# Remote-controlled talking toy robot

**Who and why**
- For children from 24 months and the parents who play with them.
- A wheeled floor robot that talks, replays the child's voice as a robot, asks yes/no questions and dances. Eyes and mouth light up.
- Parents complain that toy remotes get lost, so this one must store on the robot.

**What it must do**
- Drive straight ahead at 0.2 m/s or more, and turn on the spot, on command.
- Obey the remote from any side at 3 m.
- Have arms that a child can pose and that stay where they are put.
- Run on 4.5 V from household cells, drawing up to 2.5 W, for 1.5 hours of play.

**Limits**
- Height 220 mm. Width 280 mm with the arms in any pose. Depth 160 mm with the remote stored.
- Mass 650 g with remote and cells.

**Use and safety**
- Indoors on hard floors, with lint and crumbs.
- Toddlers hold the wheels, drag the toy backward and put cells in the wrong way round. None of this may damage it or make it unsafe.
- EN 71-1 and EN 62115. It survives drops from 850 mm, and anything a child can grip withstands a 90 N pull.
- Cells are reached only with a tool, and the fasteners stay with their covers.

**Business**
- 100,000 a year.
- Shop price about €30, which leaves €9 for parts and assembly.

**Our factory**
- A plastics toy maker with hand assembly.
- Moulds should open straight. Side slides only where nothing else will do.
- We have no welding line.

The designer's answer:

## What the brief turns into

Positions are in mm: x from the middle, y from the shell seam (front negative), z from the floor.

- **Driving.** At the 650 g limit the robot weighs 6.4 N. If all of it dragged at a friction of 0.3, the wheels would have to push 1.9 N.
- **Pulling.** 90 N on a claw, ear, wheel or remote.
- **Dropping.** 0.65 kg × 9.81 × 0.85 m = 5.4 J.
- **Supply.** 2.5 W / 4.5 V = 0.56 A.

## Choosing the layout

| Question | Chosen | Loses | Why |
|---|---|---|---|
| Forward and spin | One reversible motor with a swinging gear | Two motors | A second motor and bridge add cost; the brief asks only for ahead and turn |
| Which wheels drive | Two hidden 32 mm wheels | The 59 mm side wheels | With the same gears the side wheels push 1.1 N, below 1.9 N |
| Cells | Three AA | Three AAA | At 0.56 A an AAA gives roughly one hour, an AA over two |
| Remote link | Infrared | Radio | A radio pair costs more than an LED and a receiver |
| Shell seam | Front and rear halves | Left and right halves | A left-right seam would cut face and chest; this one runs through shoulders, ears and wheels and traps them |

The remote hangs flat on the back, with its keys outward. Its oblong slot drops over a hook on the rear head, and two pads on the battery door steady it.

## One motor, two movements

A 130-size motor gives 1 mN·m at 7,000 rpm. Three stages, 10:36, 10:38 and 10:36, reduce it 49.2 to 1.

- Speed: 7,000 / 49.2 = 142 rpm. On a 16 mm radius that is 0.24 m/s.
- Torque: 0.001 × 49.2 × 0.65 efficiency = 0.032 N·m. Push: 0.032 / 0.016 = 2.0 N, against 1.9 N. That is 5% to spare on an assumed efficiency, so the push has to be measured.

One wheel follows the motor's direction. The other is reached through a swing arm with two lightly braked gears. The sun pinion carries the arm over: one gear meets the wheel gear directly, the other meets a reversing gear. That wheel always runs forward, so reversing the motor spins the robot.

The wheels are 47 mm apart, so the spin has 2.0 N × 23.5 mm = 47 mN·m. The rear skid lies 42 mm behind the drive axle. At a friction of 0.3 it may carry up to 3.7 N before the spin stalls.

## Sparing the teeth

Each wheel gear drives its axle through ramped dogs under a 4.7 N spring. They start to slip at about 35 mN·m, just above the 32 mN·m that the motor's rated torque puts through one wheel. At its limit of 0.35 A the motor gives 32 × 1.05 = 34 mN·m, so a held wheel should stall it, and a clutch slip only when its wheel is forced. As the dogs ride over, the spring's squeeze grows from 1.5 to 2.1 mm and the torque to 49 mN·m. The tooth force is then 49 / 9 = 5.4 N. On a 4 mm face of module 0.5, with a form factor of 0.25, that is 11 MPa, against roughly 20 that acetal and nylon gears bear for long.

The 2.5 mm axles run in moulded holes. With the whole weight on one wheel, the outer bearing carries 6.4 × 21.6 / 16.3 = 8.5 N on 3.4 × 2.5 mm, or 1 MPa. The case shields the gears from lint, though the slots for the swing pins stay open.

## Side wheels that carry no weight

If the large wheels carried the robot, the drive wheels would lose grip. Each side wheel turns on a 14 mm journal in two walls of the base, and the outer hole is 0.5 mm taller than wide. At the tread this gives 0.5 × 25.6 / 11 = 1.2 mm of lift. The journal's shoulder is trapped behind the torso wall, which holds the wheel against a pull: 90 N on at least 21 mm² of overlap is 4 MPa, a tenth of ABS's yield.

## Arms and ears against a 90 N pull

The arms are rigid, without motors. A 20 × 2 mm silicone ring is squeezed 0.3 mm in each shoulder. An arm of about 20 g hangs up to 25.5 mm off the axis and needs 5 mN·m; the ring should give about 50, still to be tested.

A pull at the claw's far side acts up to 73 mm from the ring groove, the arm's thinnest section (20.6 mm outside, 17.4 inside): 90 × 73 / 421 mm³ = 16 MPa. ABS yields at about 40. The groove's sharp corners can double that or more; they need a radius, which isn't in the model yet. The claw's 13 × 7.2 mm spigot would see 90 × 36 / 112 mm³ = 29 MPa if it bent alone. It and the cemented seam are still to be worked out.

Each ear has two posts in notches on the head's seam. The 8 mm heads of their screws lie behind the wall. A pull at the fin's top edge, 80 mm above the ear's lower rim, puts about 90 × 80 / 47 = 153 N on the upper screw. Over 5.4 mm of thread that is 3.5 MPa of shear, and in the post around it 153 / 15.9 mm² = 10 MPa of tension; ABS yields at about 23 and 40.

## Cells that a parent fits wrongly

In the AA bay, ribs stand 0.7 mm proud beside each plus plate. A cell's nub reaches the plate between them; the flat end of a reversed cell does not. The other two cells therefore cannot charge it. The remote has only two AAA cells, and a single reversed one cancels the other. Two reversed ones would put 3 V backward on its encoder, so the remote board has a MOSFET against reversed cells, as the main board has, at a small extra cost. Each door has two captive M2.5 screws in brass inserts.

## Pieces, materials and processes

At 100,000 a year moulds pay for nearly every shape. Head and torso shells have 2.2 mm walls and about 1° of draft, and open along y.

| Pieces | Material | Process and what it asks |
|---|---|---|
| Head, torso, base, arms, claws, ears, fin liners, hubs, remote shells, doors, keys, button, sliders, light baffle, speaker clamp | ABS | Injection moulded; tough and cementable. The base needs three slides |
| Gear case, inner plate, motor pinion, second gear, sun pinion, wheel gears, swing arm, drive wheels, stub axles, skid | Acetal | Injection moulded; low friction. The inner plate needs one slide |
| First gear, idlers, clutch discs | PA6 | Injection moulded; runs against acetal, except where the spin gear meets the reversing gear |
| Face panel, chest, crown and emitter windows | PC | Injection moulded; tough, and passes light or infrared |
| Treads, drive tyres | TPE | Injection moulded |
| Key domes | Silicone | Moulded onto carbon pills |
| Eye and mouth diffusers | PET, 0.3 mm | Die cut |
| Cell contacts | Steel DC01, nickelled | Stamped |
| Cross shaft, drive axles, idler and swing pins | Steel C10C | Cold headed, knurled where pressed (the knurls aren't in the model yet) |
| Clutch and drag springs | Stainless 304 | Coiled |
| Cell springs | Nickelled spring steel | Coiled |
| Four boards | FR4 | Etched, soldered |

Bought: motor, 36 mm speaker, microphone, infrared receiver and LED, slide switches, O-rings, screws, clips, inserts, contact pills, a foam pad, cells and two straight pins.

## Wires through a fixed neck

The neck does not turn, so eleven thin wires pass through it without flexing: four to the face board and seven to microphone, receiver and speaker. No wire enters an arm. Four plugs meet on the back of the main board. The battery leads lie in loops, so the rear torso can lie aside while its plug goes in. The receiver lies on its back under the crown window and looks up, to see the remote from all round.

## Building it and opening it again

1. Stack the gear train into the left case from one side, close the case and press on the drive wheels.
2. Screw skid and gearbox into the base, and push in the side wheels.
3. Fill the front head from behind, lay in arms and ears, and close it with six screws.
4. Lay the front torso on its face. Add window, button, slider and main board, then head and base, and plug in.
5. Close the rear torso with four screws. The lower two also pass through the base's ears.
6. Fit the cells and the battery door, then dock the finished remote.

For repair, the same four screws open the torso.

## Check against the brief

| Target | Verdict |
|---|---|
| 0.2 m/s | Calculated: 0.24 m/s at the motor's rated speed; to be tested, also on run-down cells. At rated load 0.2 m/s takes about 4.0 V, so the running load must be measured; if it is that high, the motor needs a lower resistance, since a faster winding alone would need more than its 0.35 A |
| Turn on the spot | To be tested; needs less than 3.7 N on the skid, whose load must be found from the centre of mass |
| Remote, 3 m, any side | To be tested |
| Arms hold a pose | To be tested |
| 4.5 V, 2.5 W | 4.5 V met; 2.5 W calculated, to be tested in play. Without a limit, a stalled motor alone would draw 1 A, or 4.5 W. Driving at rated load with loud speech would miss too: 1.5 W / 4.5 V = 0.33 A for the motor, 0.3 A for speech and 0.1 A for lights and control make 0.73 A. So the bridge limits the motor to 0.35 A, and the controller holds speech to 0.1 A while the robot drives: 0.35 + 0.1 + 0.1 = 0.55 A, within 0.56 A. This costs starting torque: the motor starts with only about 5% more than its rated torque, to be tested |
| 1.5 hours | To be tested |
| Height 220 mm | Met: 200 |
| Width 280 mm | Met: 238 with claws down, 250 with arms up |
| Depth 160 mm | Met: 142 with the remote |
| 650 g | Estimated 590 g; to be weighed |
| 850 mm drop, 90 N pull | Arm, ear and wheel calculated for the pull, but the arm's groove, the claw's spigot and the cemented seam stay open; all to be tested |
| Held or dragged wheels | Clutches fitted; slip torque to be tested |
| Reversed cells | Robot and remote guarded; to be tested |
| Tool-only doors, captive screws | Met: two cross-recessed screws a door, kept by clips |
| Remote stores on the robot | Met: hook and slot |
| Speech, quiz, dance, lights | To be tested |
| Lint and crumbs | To be tested |
| Straight moulds, no welding | Met, but for four slides in base and inner plate |
| EN 71-1, EN 62115 | To be tested |
| €9 | Not costed; one motor, infrared and unpowered arms serve it. Parts and assembly must be priced before release |

**Weak spots, accepted or still open**
- It spins one way only, and without wheel slip at 1.6 turns a second. The controller may have to pulse the motor.
- Dance steps are timed, with no encoder, so they drift as the cells run down.
- A ramp under the bow clears the floor by 1.8 mm. Thick carpet may stop the robot.
- The clutch slips only 9% above the rated torque through one wheel, and 4% above the most that the limited motor gives. Both rest on assumed friction, so this stays open until the slip torque is measured and the spring matched to it.
- The small gears need accurate centres: 0.15 mm of spread cuts the contact ratio from about 1.35 to 1.1, by estimate.

design.py (build123d, millimetres) builds the pieces and their assembly, and ends with product, the parts list, where each made piece names the folder of its shop programs. Its other words: bodies: what moves as one, the first standing still; joins: how the copies of a body hold; joints: a tree, each at 0 in the pose drawn; holds_by: the pair that keeps a setting, or hand, or load; stops: copies that meet at the end of a range; couples: gears, screws, belts and cables; rolls: how it runs on the floor; cables: drawn only; order: each copy with the way it comes from, and how far; show: about six seconds of the product at work; along: threaded on before the wire is fixed; bends: pressed aside as the other moves; yearly: how many are made in a year; spec: the ratings, loads, sizes and flows of such a product; drives: what moves each axis. Part 1 of 4:

FILE: design.py
import functools
import math
from bisect import bisect
from itertools import accumulate

from build123d import *


# The robot faces -y. Head and torso part at y = 0, which also holds the shoulders and the side wheels' axis.
FRONT, REAR = -1, 1
SIDES = (-1, 1)
WALL, THIN = 2.2, 1.6  # shells, inner pieces
DRAFT, BOSS_DRAFT = 1, 0.6
SLOPE = math.tan(math.radians(DRAFT))
PLAY, GLUE = 0.2, 0.1
RELIEF, RECESS, GATE_ROOM = 1, 0.8, 0.35
LIP, LIP_INSET, LIP_Z, FLANK_LIP_Z = 1.5, 1.2, 174, 66  # tongue along the seams
BOARD = 1.6

# Tapping screws 2.6 x 8, and 2.6 x 10 where they pass two pieces; each grips two diameters or more
SCREW_D, SCREW_L, LONG_SCREW_L, SCREW_HEAD, SCREW_HEAD_H = 2.6, 8, 10, 4.9, 2.16
PILOT, CLEAR, BOSS, WELL, SEAT, WEB = 2.15, 2.9, 5.2, 5.8, 2, 1.3
FLANGE_SCREW_L, FLANGE_D, FLANGE_H = 6, 8, 0.6  # blunt washer-head screws, whose heads lie behind the head's wall

# Skins, as rows: z, half width, depth to the front, depth to the rear, fullness and bow of the front, fullness of the rear
HEAD = ((83.9, 14, 12, 12, 3, 0.05, 2.4), (84.4, 30, 30, 28, 4, 0.05, 2.5), (86, 41, 44, 40, 5.5, 0.05, 2.6), (90, 46.5, 50, 45, 6.5, 0.05, 2.6),
        (97, 51.5, 55, 49, 7, 0.05, 2.6), (108, 55.5, 57.5, 52, 7, 0.05, 2.6), (125, 57, 58, 53, 7, 0.05, 2.6), (145, 55.5, 55.5, 51, 7, 0.05, 2.5),
        (163, 52, 51.5, 47, 7, 0.05, 2.3), (176, 46.8, 48, 40, 6.5, 0.05, 2.2), (185, 38.5, 43.5, 30, 5.5, 0.05, 2.1),
        (190.5, 29, 37, 21, 4.5, 0.05, 2.1),
        (193.3, 20, 27, 13, 3.5, 0.05, 2.1), (194.6, 9, 8, 6, 2.5, 0.05, 2.1))
TORSO = ((12, 48, 45, 53, 9, 0.33, 2.2), (18, 50, 48.5, 55.5, 9, 0.33, 2.2), (26, 51, 50.3, 56.5, 10, 0.33, 2.2), (36, 51.3, 50, 54.5, 10, 0.33, 2.2),
         (46, 50, 48, 50, 8, 0.32, 2.3), (58, 47.5, 44.5, 44, 6, 0.3, 2.5), (70, 46, 41, 39, 5, 0.28, 2.7), (79, 44.8, 38.5, 36.5, 4.5, 0.26, 2.8),
         (82.3, 42, 35.5, 33.5, 4, 0.24, 2.8), (83.1, 32, 27, 26, 3, 0.15, 2.5), (83.5, 13, 11, 11, 2.5, 0.05, 2.2))

# Head. Outlines are right halves as (x, z) or (x, z, corner radius)
FACE = ((0, 172.3), (10, 173.3), (22, 175), (31, 174.2), (37.5, 170), (41.5, 160.5), (44.5, 144.5), (46.5, 128), (46, 115), (42.3, 107), (33, 103),
        (16.5, 101.3), (0, 100.7))
FACE_FLANGE, PANE_SUNK, PANE_BACK = 2, 0.3, 3.6
BROW = ((0, 177.5, 60), (19.5, 180.7, 1), (24, 187.5, 1), (29, 188.3, 1), (31.5, 200))
BROW_FIELD = ((20, 188.3, 2), (23, 200))
CREST, CREST_Y = ((8, 186.5), (0, 196, 3.5)), -41
MIC_Z, MIC_Y, MIC_HOLE, MIC_D, MIC_H = 183, -39, 3, 6, 2.7
SPINE = ((14, 122, 4), (16, 147, 60), (22, 166, 60), (29.5, 182, 30), (31.5, 200))
SPINE_FIELD = ((0, 173.5), (6, 173.5), (8, 171.5), (8.5, 168), (19, 168, 6), (22, 181, 20), (23, 200))
CHEVRONS = ((161, 15, 6), (151, 13.5, 6), (141, 12, 6))  # top corner's z, half width, height
CHEVRON_DIP = 2.5
VENT_FIELD, VENT = ((3, 124.5, 0.5), (9.5, 125.3, 1), (12, 130.5, 0.5), (3, 129.3, 0.5)), (5, 127, 2.6, 3.6)
DOCK_ARCH = (100, 23, 14)  # centre z, half width, half height
HEAD_SCREWS, BAFFLE_POST = ((39, 175.5), (39, 93.5)), (45.5, 115.5)
HEAD_WELLS = ((HEAD_SCREWS[0], -16, 1), (HEAD_SCREWS[1], -22, THIN), (BAFFLE_POST, -20, THIN))  # place, y of the tip, wall: they reach into the front shell, whose bosses stay short
HEAD_PILOTS, BAFFLE_POST_Y = (22, 22.5), HEAD_WELLS[2][1]
BAFFLE_SCREWS, BAFFLE_Y = ((15, 181.5), (24, 94)), -35
PUPILS, PUPIL_Z, PUPIL = (12.4, 26.2), 149.5, (5.2, 6.7)
SMILE_R, SMILE_Z, SMILE_ANGLE, SMILE_W = 25, 139, 57, 6.6
CELL_LEDGE, CELL_WALL, FILM = 0.9, 1.2, 0.3
PUPIL_Y, SMILE_Y = -46.5, -51  # seats of the diffusers
FACE_BOARD, FACE_BOARD_Y, FACE_BOARD_SCREW = (36, 110, 161), -37, (30, 136)
SPEAKER_D, SPEAKER_H, SPEAKER_Y, SPEAKER_Z, SPEAKER_SCREW = 36, 5.5, 46.5, 134, 24
PAD_D, PAD_H, PAD_FITTED = 12, 2, 1.4  # foam under the speaker's clamp
CLAMP_Y = SPEAKER_Y - SPEAKER_H - PAD_FITTED
SPEAKER_TAGS = ((-3, 42.5, 121), (3, 42.5, 121))
RECEIVER_Y, RECEIVER_SCREW, RECEIVER_PEG = 3, (-4, 177), (4.5, 177)
RECEIVER_PADS_Z, RECEIVER_Z = 185.9, 191.9  # the receiver lies on its back, with its lens above the head's skin
CROWN_HOLE, CROWN_POST, CROWN_SEAT_Z = (6, 7), (14, 2.8), 190.8
CROWN = ((0, 44, 10), (15.5, 28, 30), (24, 3, 25), (21.5, -15, 9))  # in its sloping plane
CROWN_Z, CROWN_TILT, CROWN_TAPER, CROWN_R, CROWN_AXIS = 186, 19, 25, 52, (-1.5, 146.9)
CROWN_RIBS = ((-1, 22), (9, 17))
NECK, NECK_Z, NECK_H, NECK_LIP, NECK_FLANGE = (22, 15), 83.9, 3.2, 3, 2.4
COLLAR_BLEND = 2

# Ears, in a frame that leans with the head's side: u to the rear, v up, w outward
EAR_AT, EAR_TILT = (54.3, -12, 147.3), 9
EAR = ((30.2, -8), (29.5, 0, 8), (25.8, 5.6, 6), (20.5, 8.2), (20, 8.9), (13, 10), (12.6, 10.5))
EAR_TOP, EAR_NOTCH_R = 11, 24.5
EAR_NOTCHES = ((135, 171), (196, 232), (295, 335))
EAR_SLOTS, EAR_SLOT_W, EAR_SLOT_ANGLE = ((-6.5, 13), (0, 20), (6.5, 13)), 2.4, 42
EAR_POST_V, EAR_PORT, EAR_FLAT = 17, 9, -1.3  # the head is flat under each ear, so that its shells can close
FIN = ((-15, 20), (12, 2), (32, 4, 6), (39, 49.5, 6), (13, 48, 26))
FIN_W, FIN_EDGE, FIN_WALL, FIN_DOT = (-3, 5), 4, 2, (21, 26, 2.4, 2.4)
FIN_PANEL = ((27, 22), (42, 19), (42, 44.5), (29, 44, 2), (28.5, 29, 2))
LINER_W, LINER_RIM, LINER_FOOT, LINER_PEGS = (EAR_FLAT + GLUE, 0.3), 1.2, 9, ((14, 39), (31, 42), (28, 27))

# Arms, in their own plane: x along the shoulder's axis, y toward the inside of the bend
SHOULDER, SHOULDER_DIP, ARM_SWING = (58.5, 0, 100.3), 7, 12
COLLAR_R, COLLAR_L, COLLAR_CONE = 15.2, 24, 8
JOURNAL_R, JOURNAL_L, ARM_FLANGE_R = 11.8, 7, 13.3
RING_BORE, RING_CORD, RING_STRETCH = 20, 2, 0.3  # O-ring 20 x 2
ARM_R, ARM_WALL, ARM_STRAIGHT, ARM_BEND_R, ARM_BEND, WRIST = 13.5, 1.8, 7, 34, 52, 15.8
ARM_RIBS, RIB_FIRST, RIB_PITCH, RIB_R = 8, 3, 4.1, 1
CLAW_R, CLAW_FACE_R, CLAW_HALF, CLAW_BORE, CLAW_OFFSET, CLAW_TIP, CLAW_TURN = 20.4, 17.2, 15.3, 14.3, 3.8, 11.3, 18
SPIGOT = (6.5, 9, 3.6)  # half widths of neck and head, half height
HALF_PEG = 1.8

# Torso
AXLE_Z, ARCH_R, ARCH_X, FENDER_R, FENDER_X = 29.5, 31, 45.5, 34.8, 51.8
HEM_Z = 27
APRON = ((0, 16.3, 90), (22, 17.5, 6), (25.3, 25.5, 1), (42, HEM_Z), (60, HEM_Z))
SKIRT = ((0, 18.5, 90), (34, 20, 20), (41, HEM_Z, 2), (60, HEM_Z))
HIP_PANEL = ((22.5, 20), (60, 20), (60, 45), (38, 48.5, 11))
FLANK_PANEL = ((38.5, 90), (44, 53, 4), (60, 52), (60, 90))
REAR_FLANK = ((36.5, 90), (38, 72), (44, 53, 4), (60, 52), (60, 90))
LAMP_RECESS = ((14.5, 36, 0.5), (22.7, 36, 0.5), (29.3, 47.3, 0.5), (21, 46.4, 1))
BARS, BAR_H = ((30.7, 21), (26.2, 17)), 2
SKIRT_GROOVES = ((29.5, 60), (25.5, 56), (22, 36))
BUTTON, BUTTON_Z = ((21.7, 45.5, 4.4), (0, 74.7, 6)), 56
BUTTON_FACE, BUTTON_LEAN, BUTTON_SEAT_Y, BUTTON_POSTS = -47.6, 14, -38.4, ((-13, 45.6), (13, 45.6), (0, 70.1))
WINDOW = ((0, 77.7, 7.7), (21.3, 49, 1.6), (27.5, 60, 40), (33.3, 80, 2))  # the button's guide shows as a 1.5 mm rim
WINDOW_FLANGE, WINDOW_FLANGE_Z, WINDOW_BACK = 1.6, (58, 77), -25.5
SLIDER_Z, SLIDER_D, SLIDER_TOP, SLIDER_SEAT_Y, SLIDER_TRAVEL = 40.3, 6.6, -53, -45.3, 2.5
TORSO_SCREWS = ((36.5, 43), (37, 72))
MAIN_BOARD, MAIN_BOARD_Y = ((27, 33, 2), (27, 47, 2), (35, 50, 2), (35, 60, 2), (28.5, 77, 2)), -29
MAIN_BOARD_SCREWS = ((15, 38), (31, 54))
CHEST_LAMPS = ((-17, 72.5), (0, 74.5), (17, 72.5))
PLUGS = {"battery": (-25, 64.5), "face": (-11.5, 64.5), "head": (8.5, 64.5), "motor": (25, 64.5)}  # JST sockets on the main board's back
FACE_PLUG, RECEIVER_PADS, REMOTE_PADS = (-11.5, 131), (0, 168.5), ((13, 74), (13, 90))
PLUG_H, PLUG_PITCH, LEAD = 8, 2, 1.1
TAB, TAB_X, TAB_TOP = 2.4, (30.5, 40), 47.5  # ears of the base between the torso's bosses
TORSO_SEAT_Y = -8  # where the rear torso's wells end
REST_X, RESTS = 12, {FRONT: (-39.5, 33), REAR: (47.5, 32)}  # ribs that stand on the base's rim: inner y, top z

# Keys and switches
STROKE, KEY_FLANGE = 0.8, 1.3
DOME_R, DOME_H, DOME_NUB, DOME_PRELOAD = 5, 4, 4.1, 0.2
PILL_D, PILL_H, PILL_Z = 3, 0.5, 0.7  # the pill meets the board after 0.5 mm; the rubber takes the rest of the stroke
SWITCH, LEVER, LEVER_H = (12, 4.6, 4.5), 2, 4

# Cell bays, to IEC LR6 and LR03: the cell's sizes, pitch, count, centre, the door screws' distance from the bay and depth,
# and how far the guard ribs stand proud of the plus contacts
AA = dict(d=14.3, length=50.3, nub=5.1, pitch=14.8, count=3, y=34, z=56, ear=4.6, sink=0, guard=0.7)
AAA = dict(d=10.3, length=44.3, nub=3.7, pitch=10.8, count=2, y=60.1, z=80, ear=6.4, sink=2.9, guard=0)  # of two cells, a reversed one cancels the other
GUARD_W, GUARD_TOP = 3.2, 3.4  # a guard rib's width, and its height above the cells' axis
STRIP, PLATE_W, LEG_X, LEG_W, LEG_TAB = 0.3, 9.4, 3.2, 1.6, 2.2
CELL_SPRING_D, CELL_SPRING_WIRE, CELL_SPRING_COILS, CELL_SPRING_L, CELL_SPRING_FREE = 4, 0.4, 5, 5.3, 8.5  # 2.3 N on the shortest cell
CUP_D, CUP_FLOOR, CUP_DEPTH = 8.4, 2.2, 2.3  # the doors' screw heads lie in these
DOOR_SCREW_D, DOOR_SCREW_L, DOOR_THREAD = 2.5, 10, 3.5  # captive screws M2.5, with an E-clip in a groove above the thread
CLIP_D, CLIP_H, CLIP_BORE, CLIP_ROOM = 4.5, 0.5, 1.9, 4.5  # DIN 6799; the thread is clear of its insert 0.4 mm before the clip meets the door
INSERT_D, INSERT_L, DOOR_BOSS = 3.5, 4, 7.6
HOOK_W, HOOK_Z, HOOK_H, HOOK_RISE, DOCK_PAD = 16, 103.5, 2.8, 3.3, (24, 60)  # the remote hangs in the arch of the head, and leans on the door

# Side wheels, along their axis
WHEEL_R, HUB_R, TREAD_BORE, TREAD_RIBS, TREAD_RIB = 29.5, 27.6, 26, 48, 0.9
HUB_IN, TREAD_IN, TREAD_OUT, HUB_OUT = 46.6, 51, 62, 68
HUB_RING, HUB_DIMPLE, HUB_DIMPLE_R = 16, 8, 18.5
HUB_DISH, HUB_PIP = 1.3, (2, 4)
STUB_R, STUB_PILOT, WHEEL_JOURNAL_R, BEARING_X = 5, 4, 7, (30, 42.9)  # the journal runs in two walls of the base
WHEEL_FLOAT = 0.5  # in the outer wall: a side wheel rides up 1 mm, and leaves the weight to the drive wheels

# Base, as rows: z, half width, front y, rear y
BASE = ((2.4, 28, -29, 45), (3.6, 31.5, -33.5, 48.3), (7, 35.5, -38, 51), (12, 38.5, -41.3, 52), (17, 40.3, -43.3, 52.4), (22, 41.3, -44.2, 52.55),
        (HEM_Z, 41.8, -44.8, 52.7))
RIM = ((10, -41), (24, -41), (42.5, -33.5, 3), (42.5, 24, 6), (37, 35), (30, 42.3), (15, 46))  # closes the gap to the torso's hem
BASE_WALL, SOLE_Z, CHEEK = 1.8, 6.5, ((34, 17), (45.6, 23.5))
SKID_Y, SKID_D, SKID_PEG, SKID_SCREW_Z = 38, 12, 6.9, 9.5  # the robot leans on this, behind its drive wheels
SKI, SKI_W = ((-33, 4.2), (-29, 1.8, 3), (-26, 1.8, 3), (-23, 2.7), (-28, 4.2)), 8  # a ramp under the bow, which touches only in a nod

# Gearbox. Gears are (teeth, profile shift), shafts lie along x at (y, z)
MODULE, BACKLASH = 0.5, 0.07
PINION, FIRST, SECOND, IDLER, FINAL = (10, 0.25), (36, -0.25), (38, -0.25), (18, 0), (36, -0.1)
SHAFT, AXLE, RUN, PRESS, SHAFT_CHAMFER = 2, 2.5, 0.15, 0.05, 0.3
DRIVE_R, TYRE, DRIVE_X = 16, 2.5, (20.2, 28)
SUN_GAP, SWING = 16.2, 28  # from the axle to the sun; the swing arm's travel, in the middle of which both its gears are clear
CASE_WALL, CASE_X, PLATE_X, CASE_BOSS_X, CASE_EAR = 1.5, 16.5, 0.8, 19.5, 1.8
PINION_X, FIRST_X, SECOND_X, SUN_X, FINAL_X = (-6.3, -2), (-10, -5, -2.5), (-8.8, -6.3), (9.2, 10, 15.9), (10.2, 14.2)
SWING_X, HUB_D = (1.2, 3.2, 7.2), 4.4  # the swing arm's back, the top of its bar and of its pin bosses
COLLAR_H, PIN_COLLAR_D, AXLE_COLLAR_D = 0.8, 3.6, 4.6
AXLE_X, AXLE_BOSS_X, WHEEL_HUB_X, WEB_X = (0.3, 26.5), 3.5, 9.1, 12
SHAFT_END, GEAR_SHAFT_X, REVERSER_PIN_X = 18.4, -16, 6
DOGS, DOG_H, DOG_R, DISC_H = 8, 0.6, (4, 6.4), 1.4
GATE_PIT = (2.7, 1.8, 0.6)  # radius, diameter, depth: it keeps the wheel gear's gate off the clutch disc
CLUTCH_SPRING = dict(d=4, wire=0.5, coils=4, fitted=round(WHEEL_HUB_X - AXLE_BOSS_X - PLAY - COLLAR_H, 1), preload=1.5)  # 4.7 N: it slips from 0.035 N m
DRAG_SPRING = dict(d=3, wire=0.25, coils=4, fitted=round(FINAL_X[0] - SWING_X[2], 1), preload=1.5)  # 0.6 N
MOTOR_D, MOTOR_FLAT, MOTOR_L, MOTOR_BOSS, MOTOR_TAGS, MOTOR_PLAY = 20, 15, 25, 6, 6.5, 0.2  # 130 frame
CASE_SCREWS, LUGS, LUG, LUG_Z = ((-18.6, 31), (20.3, 30), (15.8, 53.5)), (-24.5, 26), (6, 2.2), 14


def centres(a, b):
    return MODULE * ((a[0] + b[0]) / 2 + a[1] + b[1])


def polar(at, length, angle):
    return (at[0] + length * math.cos(math.radians(angle)), at[1] + length * math.sin(math.radians(angle)))


def bearing(a, b):
    return math.degrees(math.atan2(b[1] - a[1], b[0] - a[0]))


def apex(a, from_a, b, from_b):
    """The point at these distances from a and b, left of the way from a to b."""
    base = math.dist(a, b)
    return polar(a, from_a, bearing(a, b) + math.degrees(math.acos((from_a ** 2 + base ** 2 - from_b ** 2) / (2 * from_a * base))))


REACH = centres(PINION, IDLER)
AT_AXLE = (-4, DRIVE_R)
AT_SUN = polar(AT_AXLE, SUN_GAP, 70)
AT_FORWARD = apex(AT_AXLE, centres(IDLER, FINAL), AT_SUN, REACH)
ARM_ANGLE = bearing(AT_SUN, AT_FORWARD)
AT_SWING = [polar(AT_SUN, REACH, ARM_ANGLE + turn) for turn in (0, 180)]  # the forward gear and the spin gear, as they stand to run forward
AT_REVERSER = apex(polar(AT_SUN, REACH, ARM_ANGLE + 180 - SWING), centres(IDLER, IDLER), AT_AXLE, centres(IDLER, FINAL))
AT_FIRST = polar(AT_SUN, centres(PINION, SECOND), 58)
AT_MOTOR = polar(AT_FIRST, centres(PINION, FIRST), 157)

# Remote, as docked: back, seam and face in y; outlines as (x, z, radius)
REMOTE_BACK, REMOTE_SEAM, REMOTE_FACE, REMOTE_WALL = 53, 67.5, 81, 1.8
LOBE = ((9, 54, 9), (55.5, 48.5, 13), (52.5, 86, 50), (45.5, 114.5, 13), (20, 113, 11))
WAIST = ((17, 56, 7), (30, 109, 7), (0, 116, 50))
SHIELD = ((8.5, 58.5, 3.5), (9.5, 80, 30), (15.5, 94, 20), (16, 109.5, 3.5), (0, 113, 40))
LOBE_EDGE, WAIST_EDGE, WAIST_SUNK, BACK_EDGE = 7, 4, 3, 5
RED_KEY, WHITE_KEY = (32.5, 72, 23), (33.5, 95, 11)  # x, z, diameter
KEY_SEAT_Y, KEY_PROUD = 78, 2.8
MODE_Z, MODE_D = 97, 9
ARROWS, GRIPS, GRIP_X, GRIP_LEAN = (86, 78.5, 71), (76, 81, 86, 91), 54.35, 0.125
REMOTE_SCREWS = ((44, 59.5), (37, 106.5))
REMOTE_BOARD, REMOTE_BOARD_Y = ((45.5, 64.5, 3), (45.5, 101.5, 5), (12, 101.5, 1), (9, 107, 1)), 71.5
REMOTE_BOARD_SCREW = (41, 86)
EMITTER_D, EMITTER_Z, EMITTER_PADS_Z = 6.6, 112.2, 104
EMITTER_FLANGE, LEDGE_CHEEK = 1.2, 1.2  # the window's flange, and the side walls of the ledge under it
SCOOP_W, SCOOP_Z, SCOOP_R, KEY_RING = 25, 73, (36, 39.5), 1.1  # the scoop in the shield's top edge: width, centre, radii
DOCK_SLOT_W, LABEL_FIELD = 24, (36, 93, 14, 4.5)


# ---------------------------------------------------------------- shapes that many pieces use

def both(half):
    """A whole outline from its right half."""
    return [*half, *((-p[0], *p[1:]) for p in reversed(half) if p[0])]


def pairs(places):
    return [(side * u, v) for u, v in places for side in SIDES]


def outline(points, grow=0.0):
    """A face through corners (u, v) or (u, v, radius), grown all round."""
    if sum(a[0] * b[1] - a[1] * b[0] for a, b in zip(points, [*points[1:], points[0]])) < 0:
        points = points[::-1]
    corners = []
    for k, p in enumerate(points):
        at = Vector(*p[:2])
        a, b = (at - Vector(*points[k - 1][:2])).normalized(), (Vector(*points[(k + 1) % len(points)][:2]) - at).normalized()
        turn = math.atan2(a.cross(b).Z, a.dot(b))
        out = Vector(a.Y + b.Y, -a.X - b.X).normalized()
        at += out * (grow / math.cos(turn / 2))
        r = max(p[2] + math.copysign(1, turn) * grow, 0) if len(p) > 2 else 0
        reach = r * math.tan(abs(turn) / 2)
        corners.append((at - a * reach, at - out * math.copysign(r / math.cos(turn / 2) - r, turn), at + b * reach) if r else (at,))
    edges = []
    for before, corner in zip([corners[-1], *corners], corners):
        edges.append(Edge.make_line(before[-1], corner[0]))
        if len(corner) > 1:
            edges.append(Edge.make_three_point_arc(*corner))
    return Face(Wire(edges))


def panel(u, v, width, height, radius=0):
    return outline([(u + a * width / 2, v + b * height / 2, radius)[:3 if radius else 2] for a, b in ((-1, -1), (1, -1), (1, 1), (-1, 1))])


def disc(u, v, d):
    return Face(Wire(Edge.make_circle(d / 2))).translate((u, v))


def oval(u, v, half_width, half_height):
    return Face(Wire(Edge.make_ellipse(half_width, half_height))).translate((u, v))


def belt(circles):
    """The face within a band drawn round circles (u, v, r), counter-clockwise."""
    ways = [bearing(a, b) - math.degrees(math.acos((a[2] - b[2]) / math.dist(a[:2], b[:2]))) for a, b in zip(circles, [*circles[1:], circles[0]])]
    edges = []
    for k, (c, after) in enumerate(zip(circles, [*circles[1:], circles[0]])):
        sweep = (ways[k] - ways[k - 1]) % 360
        edges.append(Edge.make_three_point_arc(*(polar(c, c[2], ways[k] - sweep * f) for f in (1, 0.5, 0))))
        edges.append(Edge.make_line(polar(c, c[2], ways[k]), polar(after, after[2], ways[k])))
    return Face(Wire(edges))


def slot(u, v, length, width, angle=0):
    return belt([(*polar((u, v), way * (length - width) / 2, angle), width / 2) for way in SIDES])


def arc_slot(at, radius, start, end, width):
    """A round-ended slot along an arc, counter-clockwise from start to end."""
    arc = lambda r, *angles: Edge.make_three_point_arc(*(polar(at, r, a) for a in angles))
    cap = lambda angle, *turns: Edge.make_three_point_arc(*(polar(polar(at, radius, angle), width / 2, angle + t) for t in turns))
    middle = (start + end) / 2
    return Face(Wire([arc(radius + width / 2, start, middle, end), cap(end, 0, 90, 180), arc(radius - width / 2, end, middle, start),
                      cap(start, 180, 270, 360)]))


def stood(body, axis, start, end):
    """A body drawn on XY, stood on the plane at start so that it rises toward end. Across X lie (y, z), across Y (x, z)."""
    way = -1 if axis == "Y" else 1
    plane = {"X": Plane.YZ, "Y": Plane.XZ, "Z": Plane.XY}[axis].offset(way * start)
    return plane * (body if (end - start) * way > 0 else body.mirror(Plane.XY))


def prism(face, axis, start, end, draft=0):
    """The face extruded from start to end, narrowing by the draft."""
    rise = Vector(0, 0, abs(end - start))
    return stood(Solid.extrude_taper(face, rise, draft) if draft else Solid.extrude(face, rise), axis, start, end)


def pin(axis, at, start, end, d, draft=0):
    """A round post or hole, d across at start, widening by the draft."""
    length = abs(end - start)
    body = Solid.make_cone(d / 2, d / 2 + length * math.tan(math.radians(draft)), length) if draft else Solid.make_cylinder(d / 2, length)
    return stood(body.rotate(Axis.Z, 37).translate((*at, 0)), axis, start, end)


def brick(xs, ys, zs):
    return Solid.make_box(*(abs(b - a) for a, b in (xs, ys, zs)), Plane((min(xs), min(ys), min(zs))))


def turned(profile, grow=0.0, start=-90, angle=360):
    """Corners (r, z) or (r, z, radius) revolved about Z."""
    return Solid.revolve(Plane.XZ * outline(profile, grow), angle, Axis.Z).rotate(Axis.Z, start)


def revolved(profile):
    with BuildPart() as part:
        add(turned(profile))
    return part.part


def twins(*bodies):
    return [twin for body in bodies for twin in (body, body.mirror(Plane.YZ))]


def pilot(axis, at, start, way, depth=SCREW_L - 0.5):
    return pin(axis, at, start, start + way * depth, PILOT, -BOSS_DRAFT)


def even(rows, count):
    """Rows at even steps, closer at the ends and where the outline turns, on curves that never overshoot the given ones."""
    steps = [math.hypot(b[0] - a[0], b[1] - a[1]) ** 0.75 for a, b in zip(rows, rows[1:])]
    rates = [[(v - u) / h for u, v in zip(a, b)] for a, b, h in zip(rows, rows[1:], steps)]
    slopes = [rates[0], *([2 * p * q / (p + q) if p * q > 0 else 0 for p, q in zip(a, b)] for a, b in zip(rates, rates[1:])), rates[-1]]
    out = []
    for i in range(count):
        s, k = sum(steps) * (i / (count - 1) - 0.6 * math.sin(math.tau * i / (count - 1)) / math.tau), 0
        while k < len(steps) - 1 and s > steps[k]:
            s, k = s - steps[k], k + 1
        t, h = s / steps[k], steps[k]
        out.append([(1 + 2 * t) * (1 - t) ** 2 * a + t * (1 - t) ** 2 * h * p + t * t * (3 - 2 * t) * b + t * t * (t - 1) * h * q
                    for a, b, p, q in zip(rows[k], rows[k + 1], slopes[k], slopes[k + 1])])
    return out


def plan(row, side, count=10):
    """A quarter of a row's outline as (x, depth), from the seam to the middle, with its points closer at the corner."""
    power, bow = (row[4], row[5]) if side == FRONT else (row[6], 0)
    fine = []
    for k in range(201):
        c, s = math.cos(k * math.pi / 400), math.sin(k * math.pi / 400)
        r = (abs(c) ** power + s ** power) ** (-1 / power)
        fine.append((r * c, r * s * (1 - bow * (r * c) ** 2)))
    ways = [math.atan2(b[1] - a[1], b[0] - a[0]) for a, b in zip(fine, fine[1:])]
    run = [0, *accumulate(math.dist(a, b) + 0.35 * abs(v - u) for a, b, u, v in zip(fine, fine[1:], ways[:1] + ways, ways))]
    spots = [(min(bisect(run, s := run[-1] * k / count) - 1, 199), s) for k in range(count + 1)]
    return [[size * (a + (b - a) * (s - run[i]) / (run[i + 1] - run[i]))
             for size, a, b in zip((row[1], row[2 if side == FRONT else 3]), fine[i], fine[i + 1])] for i, s in spots]


@functools.cache
def net(rows, side, inset):
    """The points of a half shell's skin, row by row, drafted from the seam and set in by inset."""
    rows, grid = even(rows, 29), []
    near = lambda items, k: (items[max(k - 1, 0)], items[min(k + 1, len(items) - 1)])
    for k, row in enumerate(rows):
        a, b = near(rows, k)
        out = Vector(b[0] - a[0], 0, a[1] - b[1]).normalized()
        fade = min(k, len(rows) - 1 - k, 2) / 2
        half = [Vector(x - SLOPE * y * out.X * x / row[1], side * y, row[0] - SLOPE * y * out.Z * fade) for x, y in plan(row, side)]
        grid.append(half + [Vector(-p.X, p.Y, p.Z) for p in half[-2::-1]])
    moved = []
    for k, line in enumerate(grid):
        normals = []
        for j in range(len(line)):
            (a, b), (c, d) = near(line, j), near(grid, k)
            n = (b - a).cross(d[j] - c[j]) * side
            normals.append(Vector(n.X, n.Y * (0 < j < len(line) - 1), n.Z).normalized())
        if k in (0, len(grid) - 1):
            normals = [Vector(n.X, n.Y, sum(m.Z for m in normals) / len(normals)) for n in normals]
        moved.append([p - n * inset for p, n in zip(line, normals)])
    return moved


@functools.cache
def skin(rows, side, inset=0.0):
    """The solid within a half shell's skin. It runs a little past the seam, the further the deeper it is set in."""
    wires, more = [], 0.6 + inset / 10
    for line in net(rows, side, inset):
        past = [p + (p - q) * more for p, q in ((line[0], line[1]), (line[-1], line[-2]))]
        points = [past[0], *line, past[1]]
        curve = Edge.make_spline(points, parameters=[-more, *range(len(line)), len(line) - 1 + more])
        wires.append(Wire([curve, Edge.make_line(points[-1], points[0])]))
    return Solid.make_loft(wires)


def seam(rows, side, inset, above):
    """A skin's outline on the seam, from a height upward, as (x, z)."""
    right = [(line[0].X, line[0].Z) for line in net(rows, side, inset) if line[0].Z > above - 30]
    left = [(-x, z) for x, z in reversed(right)]
    whole = Face(Wire([Edge.make_spline(right), Edge.make_line(right[-1], left[0]), Edge.make_spline(left), Edge.make_line(left[-1], right[0])]))
    return (whole & panel(0, above + 100, 200, 200)).face()


def half(side):
    """All that lies on that side of the seam."""
    return brick((-200, 200), (0, side * 200), (-50, 300))


def relief(rows, side, field, holes=(), height=RELIEF):
    """The skin raised within an outline."""
    with BuildPart() as part:
        add(prism(field, "Y", -side, side * 70))
        if holes:
            add([prism(hole, "Y", -side * 2, side * 71) for hole in holes], mode=Mode.SUBTRACT)
        add(skin(rows, side, -height), mode=Mode.INTERSECT)
    return part.part


def recess(rows, side, fields):
    """What sinks the skin within these outlines."""
    with BuildPart() as part:
        add([prism(field, "Y", side * 3, side * 70) for field in fields])
        add(skin(rows, side, RECESS), mode=Mode.SUBTRACT)
    return part.part


def flipped(points):
    return [(-p[0], *p[1:]) for p in points]


# ---------------------------------------------------------------- head

def face_line(grow=0.0):
    """The face opening, grown all round."""
    points = [Vector(*p) for p in both(FACE)][::-1]
    ways = [(points[(k + 1) % len(points)] - points[k - 1]).normalized() for k in range(len(points))]
    return Face(Wire(Edge.make_spline([p + Vector(w.Y, -w.X) * grow for p, w in zip(points, ways)], periodic=True)))


def face_block(grow, start, end):
    """The face outline from start to end in y, with draft."""
    ends = ((grow, start), (grow - SLOPE * abs(end - start), end))
    return Solid.make_loft([Plane.XZ.offset(-y) * face_line(g).outer_wire() for g, y in ends], ruled=True)


def shoulder_plane(side=1):
    """z runs out along the shoulder's axis, y toward the rear on the right and the front on the left."""
    dip = math.radians(SHOULDER_DIP)
    return Plane((side * SHOULDER[0], *SHOULDER[1:]), x_dir=(-side * math.sin(dip), 0, -math.cos(dip)),
                 z_dir=(side * math.cos(dip), 0, -math.sin(dip)))


def ear_plane(side=1):
    tilt = math.radians(EAR_TILT)
    return Plane((side * EAR_AT[0], *EAR_AT[1:]), x_dir=(0, side, 0), z_dir=(side * math.cos(tilt), 0, math.sin(tilt)))


def collars(side, inset=0.0, end=0.0):
    """Both shoulder collars, or with an inset the room in them."""
    r = lambda z: COLLAR_R - inset - z * math.tan(math.radians(COLLAR_CONE))
    profile = [(0, -COLLAR_L - inset), (r(-COLLAR_L - inset), -COLLAR_L - inset), (r(end), end) if inset else (r(end), end, 1), (0, end)]
    return twins(shoulder_plane() * turned(profile, start=-90 * side))


def neck(grow, start, end):
    return prism(oval(0, 0, NECK[0] + grow, NECK[1] + grow), "Z", start, end)


def neck_ring(side, z, height, grow=0.0):
    """Half a flat ring round the neck, drafted from the seam."""
    return neck(NECK_LIP + grow, 70, 95) & prism(panel(0, z, 60, height), "Y", 0, side * 20, BOSS_DRAFT)


def head_neck(side):
    """The torso's halves close round it, between its two flanges."""
    foot = NECK_Z - NECK_H - NECK_FLANGE / 2
    return [neck(0, foot, NECK_Z + 1) & half(side), neck_ring(side, foot, NECK_FLANGE), neck_ring(side, NECK_Z + 1, 2)]


def head_ports(grow=0.0):
    """Openings on the head's seam: neck, crown, ear ports, notches for the ears' posts and shoulder bores."""
    ear_u, bore = -EAR_AT[1], 2 * (JOURNAL_R + PLAY + grow)
    return [neck(grow - WALL, 76, 92), prism(oval(0, 0, *(v + grow for v in CROWN_HOLE)), "Z", 187, 200),
            *twins(shoulder_plane() * pin("Z", (0, 0), -JOURNAL_L - 1, 2, bore),
                   *(ear_plane() * pin("Z", (ear_u, v), -7, 3, d + 2 * grow)
                     for v, d in ((-EAR_POST_V, BOSS + 1.5 * PLAY), (0, EAR_PORT), (EAR_POST_V, BOSS + 1.5 * PLAY))))]


def ear_flats(side, depth=0.0):
    """What lies outside the flats under the ears, which fall away from the seam; with a depth, their walls too."""
    line = [(-EAR_AT[1] + side * y, EAR_FLAT - depth - y * math.tan(math.radians(BOSS_DRAFT))) for y in (-3, 60)]
    return twins(ear_plane() * prism(outline([*line, *((u, 9) for u, _ in line[::-1])]), "Y", -28, 30))


def web(at, toward, start, end, width=WEB):
    """A rib along y that ties a boss to the wall, and has that width at its start."""
    root = width + 2 * abs(end - start) * math.tan(math.radians(BOSS_DRAFT))
    return prism(slot(*polar(at, 7, toward), 14, root, toward), "Y", end, start, BOSS_DRAFT)


def well(at, seat, mouth, grow=0.0):
    """A screw well along y, from the seat of the screw's head."""
    return pin("Y", at, seat - math.copysign(grow, mouth - seat), mouth, WELL + 2 * grow, BOSS_DRAFT)


def well_tube(at, tip, root, wall=THIN):
    return pin("Y", at, tip, root, WELL + 2 * wall, BOSS_DRAFT)


def rooted(rows, tubes):
    """Tubes that end in the wall of a rear shell."""
    outside = half(REAR) - skin(rows, REAR, WALL / 2)
    return [tube - outside for tube in tubes]


def crest(grow=0.0):
    return prism(outline(both(CREST), grow + 0.4), "Y", -14, CREST_Y - min(grow, 0) * 1.5, DRAFT)


def head_blank(side):
    """A half of the head's skin, with the collars blended into it."""
    with BuildPart() as part:
        add(skin(HEAD, side))
        add(half(side), mode=Mode.INTERSECT)
        add([collar & half(side) for collar in collars(side)])
        fillet(part.edges().filter_by(lambda edge: len({face.geom_type for face in part.faces() if edge in face.edges()}
                                                       & {GeomType.BSPLINE, GeomType.CONE}) == 2), COLLAR_BLEND)
    return part.part


@functools.cache
def make_head_front():
    with BuildPart() as room:
        add(skin(HEAD, FRONT, WALL))
        add(ear_flats(FRONT, WALL), mode=Mode.SUBTRACT)
        add([*collars(FRONT, WALL, -JOURNAL_L), prism(outline(both(CREST), -1.4), "Y", 1, CREST_Y + 2.6, DRAFT)])
        for (at, tip, _), toward in zip(HEAD_WELLS, (40, -45)):
            add(twins(pin("Y", at, tip, -60, BOSS, BOSS_DRAFT), web(at, toward, tip - 0.5, -52)), mode=Mode.SUBTRACT)
        add([pin("Y", at, BAFFLE_Y - THIN, -60, BOSS, BOSS_DRAFT) for at in pairs(BAFFLE_SCREWS)], mode=Mode.SUBTRACT)
        add(pin("Y", (0, MIC_Z), MIC_Y + MIC_H, -60, MIC_D + 2.4, DRAFT), mode=Mode.SUBTRACT)
    with BuildPart() as shell:
        add(head_blank(FRONT))
        add(relief(HEAD, FRONT, outline(both(BROW)), [outline(both(BROW_FIELD))]))
        add([crest(), *head_neck(FRONT)])
        add(half(FRONT), mode=Mode.INTERSECT)
        add(prism(seam(HEAD, FRONT, LIP_INSET, LIP_Z), "Y", 0, LIP) - brick((-19, 19), (-1, 3), (160, 200)))
        add(room.part, mode=Mode.SUBTRACT)
        add(ear_flats(FRONT), mode=Mode.SUBTRACT)
        add([prism(face_line(), "Y", -42, -70), *head_ports()], mode=Mode.SUBTRACT)
        add(prism(outline([(-4.5, 188.8), (4.5, 188.8), (0, 194, 2)]), "Y", CREST_Y + RECESS, CREST_Y - 3), mode=Mode.SUBTRACT)
        add([pin("Y", (0, MIC_Z), MIC_Y + 1, -50, MIC_HOLE), pin("Y", (0, MIC_Z), MIC_Y, MIC_Y + MIC_H, MIC_D + GLUE)], mode=Mode.SUBTRACT)
        add(twins(*(pilot("Y", at, tip, -1, depth) for (at, tip, _), depth in zip(HEAD_WELLS, HEAD_PILOTS)))
            + [pilot("Y", at, BAFFLE_Y - THIN, -1, 6.9) for at in pairs(BAFFLE_SCREWS)], mode=Mode.SUBTRACT)
    return shell.part


def chevron(z, half_width, height):
    return outline(both([(0, z - height - CHEVRON_DIP), (half_width - 0.7, z - height), (half_width, z), (0, z - CHEVRON_DIP)]))


HOOK_Y, HOOK_ROOT_Y = REMOTE_BACK + REMOTE_WALL + PLAY, 43


def head_groove(inset, depth):
    """It takes the front shell's lip."""
    return prism(seam(HEAD, REAR, inset, LIP_Z - 0.5), "Y", -1, depth) - brick((-18.5, 18.5), (-2, 4), (160, 200))


def crown_notches(grow=0.0):
    x, y = CROWN_POST
    return twins(prism(slot(x, y - 3, BOSS + 6.3 + 2 * grow, BOSS + 0.3 + 2 * grow, 90), "Z", 187, 200))


def hook_window(end=HOOK_Y):
    """Through it the mould forms the top of the hook's shelf and the inside of its lip."""
    grow = (HOOK_Y - HOOK_ROOT_Y + 1) * math.tan(math.radians(3))
    return prism(panel(0, HOOK_Z + HOOK_RISE / 2, HOOK_W + 2 * grow, HOOK_RISE + 2 * grow), "Y", HOOK_ROOT_Y - 1, end, 3)


def hook():
    top = HOOK_Z + HOOK_RISE - 0.2
    profile = [(HOOK_ROOT_Y + 5, HOOK_Z - HOOK_H - 0.1), (HOOK_Y + 2.2, HOOK_Z - HOOK_H), (HOOK_Y + 2.2, top - 0.05), (HOOK_Y + 0.8, top),
               (HOOK_Y, top - 0.8), (HOOK_ROOT_Y + 5, top - 0.8)]
    return prism(outline(profile), "X", -HOOK_W, HOOK_W) & prism(panel(0, HOOK_Z, HOOK_W - PLAY, 12), "Y", HOOK_ROOT_Y + 4, HOOK_Y + 3, BOSS_DRAFT)


@functools.cache
def make_head_rear():
    speaker = (0, SPEAKER_Z)
    vents = [outline(VENT_FIELD), outline(flipped(VENT_FIELD))]
    with BuildPart() as room:
        add(skin(HEAD, REAR, WALL))
        add(ear_flats(REAR, WALL), mode=Mode.SUBTRACT)
        add(collars(REAR, WALL, -JOURNAL_L))
        add(twins(web(polar(HEAD_SCREWS[0], 3, 30), 30, 0, 45), web(polar(HEAD_SCREWS[1], 3, -45), -45, 0, 45)), mode=Mode.SUBTRACT)
        add(pin("Y", speaker, SPEAKER_Y - 2.5, 60, SPEAKER_D + 3, DRAFT) - pin("Y", speaker, SPEAKER_Y, 43, SPEAKER_D + PLAY)
            - pin("Y", speaker, 61, 43, SPEAKER_D - 3, DRAFT), mode=Mode.SUBTRACT)
        add([pin("Y", at, CLAMP_Y, 60, BOSS, BOSS_DRAFT) for at in pairs([(SPEAKER_SCREW, SPEAKER_Z)])], mode=Mode.SUBTRACT)
        add([pin("Y", RECEIVER_SCREW, RECEIVER_Y + BOARD, 60, BOSS, BOSS_DRAFT), pin("Y", RECEIVER_PEG, RECEIVER_Y + BOARD, 60, 3.4, BOSS_DRAFT)],
            mode=Mode.SUBTRACT)
        add([prism(panel(*at, 10, 6), "Y", -2, 20, -BOSS_DRAFT) for at in pairs([(CROWN_POST[0] - 0.5, CROWN_SEAT_Z + 3)])], mode=Mode.SUBTRACT)
        add([prism(panel(0, HOOK_Z - HOOK_H / 2 - 0.4, HOOK_W + 4, HOOK_H - 0.6), "Y", 55, HOOK_ROOT_Y, BOSS_DRAFT),
             *twins(prism(panel(HOOK_W / 2 + 2, HOOK_Z - 4, THIN + 0.2, 25), "Y", 55, HOOK_ROOT_Y - 2, BOSS_DRAFT))], mode=Mode.SUBTRACT)  # ribs behind the hook
    with BuildPart() as shell:
        add(head_blank(REAR))
        add(relief(HEAD, REAR, outline(both(SPINE)), [outline(both(SPINE_FIELD)), *(chevron(*row) for row in CHEVRONS), *vents]))
        add(half(REAR), mode=Mode.INTERSECT)
        add(recess(HEAD, REAR, [oval(0, *DOCK_ARCH) & panel(0, DOCK_ARCH[0] + 5, 60, 22)]), mode=Mode.SUBTRACT)
        add([hook(), *head_neck(REAR)])
        add(head_groove(LIP_INSET - 0.15, LIP + PLAY) - prism(seam(HEAD, REAR, WALL + 0.2, LIP_Z - 1), "Y", -2, 3), mode=Mode.SUBTRACT)
        add(room.part, mode=Mode.SUBTRACT)
        add(rooted(HEAD, twins(*(well_tube(at, tip, 60, wall) for at, tip, wall in HEAD_WELLS))))
        add(pin("Y", RECEIVER_PEG, RECEIVER_Y + BOARD, RECEIVER_Y - 0.5, 2))
        add(ear_flats(REAR), mode=Mode.SUBTRACT)
        add([*head_ports(), *crown_notches(), hook_window(), *twins(prism(panel(*VENT, 0.5), "Y", 48, 60))], mode=Mode.SUBTRACT)
        add(twins(*(hole for at, tip, _ in HEAD_WELLS for hole in (well(at, tip + SEAT, 60), pin("Y", at, tip, tip + SEAT, CLEAR)))), mode=Mode.SUBTRACT)
        add([pilot("Y", at, CLAMP_Y, 1, 7) for at in pairs([(SPEAKER_SCREW, SPEAKER_Z)])] + [pilot("Y", RECEIVER_SCREW, RECEIVER_Y + BOARD, 1, 24)],
            mode=Mode.SUBTRACT)
    return shell.part


@functools.cache
def make_face_panel():
    with BuildPart() as flange:
        add(prism(face_line(FACE_FLANGE), "Y", -30, -70))
        add(skin(HEAD, FRONT, WALL + GLUE), mode=Mode.INTERSECT)
    with BuildPart() as hollow:
        add(prism(face_line(-2), "Y", -28, -70))
        add(skin(HEAD, FRONT, PANE_SUNK + THIN), mode=Mode.INTERSECT)
    with BuildPart() as pane:
        add(prism(face_line(-PLAY), "Y", -31, -70))
        add(skin(HEAD, FRONT, PANE_SUNK), mode=Mode.INTERSECT)
        add(flange.part)
        add(skin(HEAD, FRONT, PANE_BACK), mode=Mode.SUBTRACT)
        add(hollow.part, mode=Mode.SUBTRACT)
    return pane.part


def pupil(x, grow=0.0):
    return slot(x, PUPIL_Z, 2 * (PUPIL[1] + grow), 2 * (PUPIL[0] + grow), 90)


def smile(grow=0.0):
    return arc_slot((0, SMILE_Z), SMILE_R, 270 - SMILE_ANGLE, 270 + SMILE_ANGLE, SMILE_W + 2 * grow)


def lamp_cells():
    """Each lit shape with the y of its diffuser's seat."""
    return [(functools.partial(pupil, side * x), PUPIL_Y) for x in PUPILS for side in SIDES] + [(smile, SMILE_Y)]

@functools.cache
def make_baffle():
    """A black tray behind the face panel, with a cell for each lit shape."""
    ears = [belt([(x, z, 3.3), (x, z + math.copysign(5.5, SMILE_Z - z), 3.3)]) for x, z in pairs(BAFFLE_SCREWS)]
    with BuildPart() as room:
        add(face_block(FACE_FLANGE - THIN, BAFFLE_Y + 1, -62))
        add(skin(HEAD, FRONT, PANE_BACK + GLUE + THIN), mode=Mode.INTERSECT)
        add([prism(shape(CELL_LEDGE + CELL_WALL + 0.6), "Y", -62, FACE_BOARD_Y, DRAFT) for shape, _ in lamp_cells()], mode=Mode.SUBTRACT)
        add([pin("Y", at, FACE_BOARD_Y, -62, BOSS, BOSS_DRAFT) for at in pairs([FACE_BOARD_SCREW])]
            + [pin("Y", at, BAFFLE_Y - 1, -62, BOSS + 0.6, BOSS_DRAFT) for at in pairs([BAFFLE_POST])], mode=Mode.SUBTRACT)
    with BuildPart() as tray:
        add(face_block(FACE_FLANGE, BAFFLE_Y, -61))
        add(skin(HEAD, FRONT, PANE_BACK + GLUE), mode=Mode.INTERSECT)
        add([prism(ear, "Y", BAFFLE_Y, BAFFLE_Y - THIN) for ear in ears])
        add(room.part, mode=Mode.SUBTRACT)
        add([pin("Y", at, BAFFLE_POST_Y, BAFFLE_Y - 2, BOSS, BOSS_DRAFT) for at in pairs([BAFFLE_POST])])
        add([prism(shape(CELL_LEDGE + 0.2), "Y", FACE_BOARD_Y, seat, 0.7) for shape, seat in lamp_cells()], mode=Mode.SUBTRACT)
        add([prism(shape(0.2), "Y", -62, seat, DRAFT) for shape, seat in lamp_cells()], mode=Mode.SUBTRACT)
        add([pin("Y", at, BAFFLE_Y, BAFFLE_Y - THIN, CLEAR) for at in pairs(BAFFLE_SCREWS)], mode=Mode.SUBTRACT)
        add([pilot("Y", at, FACE_BOARD_Y, -1, 11) for at in pairs([FACE_BOARD_SCREW])]
            + [pilot("Y", at, BAFFLE_POST_Y, -1, 22) for at in pairs([BAFFLE_POST])], mode=Mode.SUBTRACT)
    return tray.part


def film(face):
    with BuildPart() as part:
        extrude(face, FILM)
    return part.part


def make_pupil_diffuser():
    return film(pupil(0, CELL_LEDGE - 0.15).translate((0, -PUPIL_Z)))


def make_mouth_diffuser():
    return film(smile(CELL_LEDGE - 0.15).translate((0, -SMILE_Z)))


def crown_body(inset=0.0):
    slope = Plane((0, 0, CROWN_Z)).rotated((-CROWN_TILT, 0, 0))
    with BuildPart() as part:
        add(slope * prism(outline(both(CROWN), -inset * 1.1), "Z", -inset / 10, 15 - inset, CROWN_TAPER))
        add(pin("X", CROWN_AXIS, -40, 40, 2 * (CROWN_R - inset)).rotate(Axis((0, *CROWN_AXIS), (1, 0, 0)), 200), mode=Mode.INTERSECT)
        if not inset:
            fillet(max(part.faces().filter_by(GeomType.CYLINDER), key=lambda f: f.area).edges(), 2)
    return part.part


def under_crown(gap):
    """The rear shell's skin, and the way along which the front shell closes."""
    return [skin(HEAD, REAR, -gap), prism(seam(HEAD, REAR, -gap - 0.05, 180), "Y", 0.2, -30)]


@functools.cache
def make_crown_window():
    """Two washer-head screws from inside hold it to the rear shell."""
    with BuildPart() as ribs:
        add([prism(slot(0, y, length, 2), "Z", 190, 202) for y, length in CROWN_RIBS])
        add(pin("X", CROWN_AXIS, -40, 40, 2 * (CROWN_R + RELIEF)).rotate(Axis((0, *CROWN_AXIS), (1, 0, 0)), 200), mode=Mode.INTERSECT)
    with BuildPart() as cap:
        add(crown_body())
        add(ribs.part)
        add(crown_body(THIN), mode=Mode.SUBTRACT)
        for body in under_crown(GLUE):
            add(body, mode=Mode.SUBTRACT)
        add([pin("Z", at, CROWN_SEAT_Z - GLUE, 197.8, BOSS, BOSS_DRAFT) for at in pairs([CROWN_POST])])
        add([pilot("Z", at, CROWN_SEAT_Z - GLUE, 1, FLANGE_SCREW_L + 0.6) for at in pairs([CROWN_POST])], mode=Mode.SUBTRACT)
    return cap.part


def ear_cup(inset=0.0):
    profile = [(0, EAR[0][1] - inset), *(((r - inset, w - inset * (w > 0) - inset * (w < 0), *rest) for r, w, *rest in EAR[:4 if inset else None])),
               (0, EAR_TOP - inset * 1.2)]
    return turned(profile, start=60)


def fin(inset=0.0):
    with BuildPart() as part:
        add(prism(outline(FIN, -0.85 * inset), "Z", FIN_W[0] - 4 * inset, FIN_W[1] - inset, 2))
        fillet(part.edges().group_by(Axis.Z)[-1], FIN_EDGE - inset)
    return part.part


def head_at_ear(gap):
    """The way along which the head's shells close under the ear."""
    return ear_plane().to_local_coords(prism(seam(HEAD, FRONT, -gap, 110), "Y", -60, 60)) & brick((-60, 60), (-40, 60), (-40, EAR_FLAT + gap))


def liner_line(grow=0.0):
    return (outline(FIN, grow - LINER_RIM) & panel(0, LINER_FOOT + 50 - grow, 200, 100)).face()


EAR_POSTS, EAR_SEAT_W = [(-EAR_AT[1], side * EAR_POST_V) for side in SIDES], EAR_FLAT - WALL - GLUE


@functools.cache
def make_ear_right():
    """Its posts lie in notches on the head's seam, and the heads of their screws behind the wall."""
    with BuildPart() as notches:
        add([turned([(EAR_NOTCH_R, -9), (40, -9), (40, 15), (EAR_NOTCH_R, 15)], start=a, angle=b - a) for a, b in EAR_NOTCHES])
        add(ear_cup(0.9), mode=Mode.SUBTRACT)
    with BuildPart() as fin_room:
        add(fin(FIN_WALL))
        add([pin("Z", at, LINER_W[1], 9, 4.2, DRAFT) for at in LINER_PEGS], mode=Mode.SUBTRACT)
        add(prism(liner_line(), "Z", LINER_W[1], FIN_W[0] - 1, -BOSS_DRAFT))
    with BuildPart() as ear:
        add(ear_cup())
        add(notches.part, mode=Mode.SUBTRACT)
        add(fin())
        add([prism(field, "Z", FIN_W[1] - 0.4, FIN_W[1] + 1) for field in (outline(FIN_PANEL), panel(*FIN_DOT))], mode=Mode.SUBTRACT)
        add([ear_cup(WALL), fin_room.part], mode=Mode.SUBTRACT)
        add(head_at_ear(GLUE), mode=Mode.SUBTRACT)
        add([pin("Z", at, EAR_SEAT_W, 7, BOSS, BOSS_DRAFT) for at in EAR_POSTS])
        add([pilot("Z", at, EAR_SEAT_W, 1, 9.5) for at in EAR_POSTS] + [pin("Z", at, LINER_W[1], FIN_W[1] - FIN_WALL, HALF_PEG + GLUE) for at in LINER_PEGS],
            mode=Mode.SUBTRACT)
        add([prism(slot(*polar((0, 0), step, EAR_SLOT_ANGLE + 90), length, EAR_SLOT_W, EAR_SLOT_ANGLE), "Z", 6, 14) for step, length in EAR_SLOTS],
            mode=Mode.SUBTRACT)
    return ear.part


def other_hand(piece):
    with BuildPart() as part:
        add(piece)
        mirror(about=Plane.YZ, mode=Mode.REPLACE)
    return part.part


def make_ear_left():
    return other_hand(make_ear_right())


@functools.cache
def make_fin_liner_right():
    """It lies on a ledge in the fin, pegged and cemented. The ear's upper post passes through its foot, which the head shuts in."""
    with BuildPart() as liner:
        add(prism(liner_line(-GLUE), "Z", *LINER_W))
        add([pin("Z", at, LINER_W[1], LINER_W[1] + 2.3, HALF_PEG) for at in LINER_PEGS])
        add(pin("Z", EAR_POSTS[1], *LINER_W, BOSS + 2 * PLAY), mode=Mode.SUBTRACT)
    return liner.part


def make_fin_liner_left():
    return other_hand(make_fin_liner_right())


def make_speaker_clamp():
    """A bridge over the speaker's magnet."""
    with BuildPart() as bridge:
        with BuildSketch():
            SlotCenterToCenter(2 * SPEAKER_SCREW, 9)
            with GridLocations(2 * SPEAKER_SCREW, 0, 2, 1):
                Circle(CLEAR / 2, mode=Mode.SUBTRACT)
        extrude(amount=THIN)
        add([prism(slot(0, side * 3.4, 38, 1.2), "Z", THIN, THIN + 2.4, DRAFT) for side in SIDES])
    return bridge.part


# ---------------------------------------------------------------- arms

def along_arm(length):
    """The place and heading of the arm's centre line."""
    angle = math.degrees(max(length - ARM_STRAIGHT, 0) / ARM_BEND_R)
    return (polar((ARM_STRAIGHT, ARM_BEND_R), ARM_BEND_R, angle - 90) if angle else (length, 0)), angle


WRIST_AT, WRIST_ANGLE = along_arm(ARM_STRAIGHT + ARM_BEND_R * math.radians(ARM_BEND))
CLAW_PLACE = Location((*polar(WRIST_AT, WRIST, WRIST_ANGLE), 0), WRIST_ANGLE)  # the claw's x runs on from the wrist


def lengthwise(body):
    """A body drawn about Z, laid along x."""
    return Plane.YZ * body


def barrel(grow=0.0):
    """The claw's outer body."""
    r, edge, h = CLAW_R + grow, CLAW_FACE_R + grow, CLAW_HALF + grow
    with BuildPart() as part:
        with BuildSketch(Plane.XZ):
            with BuildLine():
                ThreePointArc((edge, -h), (r, 0), (edge, h))
                Polyline((edge, h), (0, h), (0, -h), (edge, -h))
            make_face()
            fillet(vertices().group_by(Axis.X)[-1], 3 + grow)
        revolve(axis=Axis.Z)
    return part.part


def arm_tube(r, start):
    """The bent tube, run on into the claw."""
    across = Plane((ARM_STRAIGHT, 0, 0), x_dir=(0, 0, -1), z_dir=(1, 0, 0)) * disc(0, 0, 2 * r)
    with BuildPart() as part:
        add(Solid.extrude(across, (start - ARM_STRAIGHT, 0, 0)))
        add(Solid.revolve(across, ARM_BEND + 8, Axis((ARM_STRAIGHT, ARM_BEND_R, 0), (0, 0, 1))))
    return part.part


ARM_ROOT = -JOURNAL_L - PLAY - 2
ARM_BORE = JOURNAL_R - 3.1
ARM_PEGS = [(ARM_ROOT + 1.8, side * 10.4) for side in SIDES]


def arm_half(side):
    """Half a ribbed arm, on that side of z = 0. Its root turns in the shoulder, its end wall grips the claw."""
    groove, middle = RING_BORE / 2 + RING_STRETCH, -JOURNAL_L / 2
    root = [(0, ARM_ROOT), (ARM_BORE - 0.1, ARM_ROOT), (ARM_FLANGE_R, ARM_ROOT + 0.25), (ARM_FLANGE_R, -JOURNAL_L - 1.5 * PLAY),
            (JOURNAL_R, -JOURNAL_L - PLAY), (JOURNAL_R, middle - 1.4), (groove, middle - 1.25),
            (groove, middle + 1.25), (JOURNAL_R, middle + 1.4), (JOURNAL_R, PLAY), (ARM_R, 1.5 * PLAY), (ARM_R - 1, 1), (0, 1)]
    rib = turned([(ARM_R - 1.2, -RIB_R), (ARM_R + RIB_R, -0.85, 0.8), (ARM_R + RIB_R, 0.85, 0.8), (ARM_R - 1.2, RIB_R)], start=-60)
    ribs = [Location((*at, 0), angle) * lengthwise(rib) for at, angle in (along_arm(RIB_FIRST + k * RIB_PITCH) for k in range(ARM_RIBS))]
    with BuildPart() as room:
        add(arm_tube(ARM_R - ARM_WALL, 3))
        add(CLAW_PLACE * pin("Z", (0, 0), -ARM_R, ARM_R, 2 * (CLAW_R + GLUE + ARM_WALL - ARM_R * SLOPE), DRAFT), mode=Mode.SUBTRACT)
        add(lengthwise(turned([(0, ARM_ROOT - 1), (ARM_BORE, ARM_ROOT - 1), (ARM_BORE, 1.5), (ARM_R - ARM_WALL, 3), (0, 3)])))
    with BuildPart() as arm:
        add(arm_tube(ARM_R, 1.5 * PLAY))
        add(lengthwise(turned(root)))
        add(ribs)
        add(CLAW_PLACE * barrel(GLUE), mode=Mode.SUBTRACT)
        add(room.part, mode=Mode.SUBTRACT)
        add(CLAW_PLACE * brick((-CLAW_R - 4, 0), (-SPIGOT[0] - GLUE, SPIGOT[0] + GLUE), (-SPIGOT[2] - GLUE, SPIGOT[2] + GLUE)), mode=Mode.SUBTRACT)
        split(bisect_by=Plane.XY, keep=Keep.TOP)
        if side > 0:
            add([pin("Z", at, 0, -1.8, HALF_PEG) for at in ARM_PEGS])
        else:
            add([pin("Z", at, 0, 2.2, HALF_PEG + GLUE) for at in ARM_PEGS], mode=Mode.SUBTRACT)
            mirror(about=Plane.XY, mode=Mode.REPLACE)
    return arm.part


@functools.cache
def make_arm_peg_half():
    return arm_half(1)


@functools.cache
def make_arm_socket_half():
    return arm_half(-1)


def claw_mouth(grow=0.0, tip=CLAW_TIP):
    """The bore and the cut that opens it into a C."""
    front = prism(outline([(-1, tip), (20, tip - 2), (20, 30), (-1, 30)]), "Z", -30, 30)
    return [body.rotate(Axis.Z, CLAW_TURN)
            for body in (pin("Z", (CLAW_OFFSET, 0), -1, 20, 2 * (CLAW_BORE + grow), DRAFT),
                         Plane(x_dir=(0, 0, 1), z_dir=(0, 1, 0), origin=(0, 0, 0)) * front)]


CLAW_PEGS = [polar((0, 0), 17.6, CLAW_TURN + side * 60) for side in SIDES]
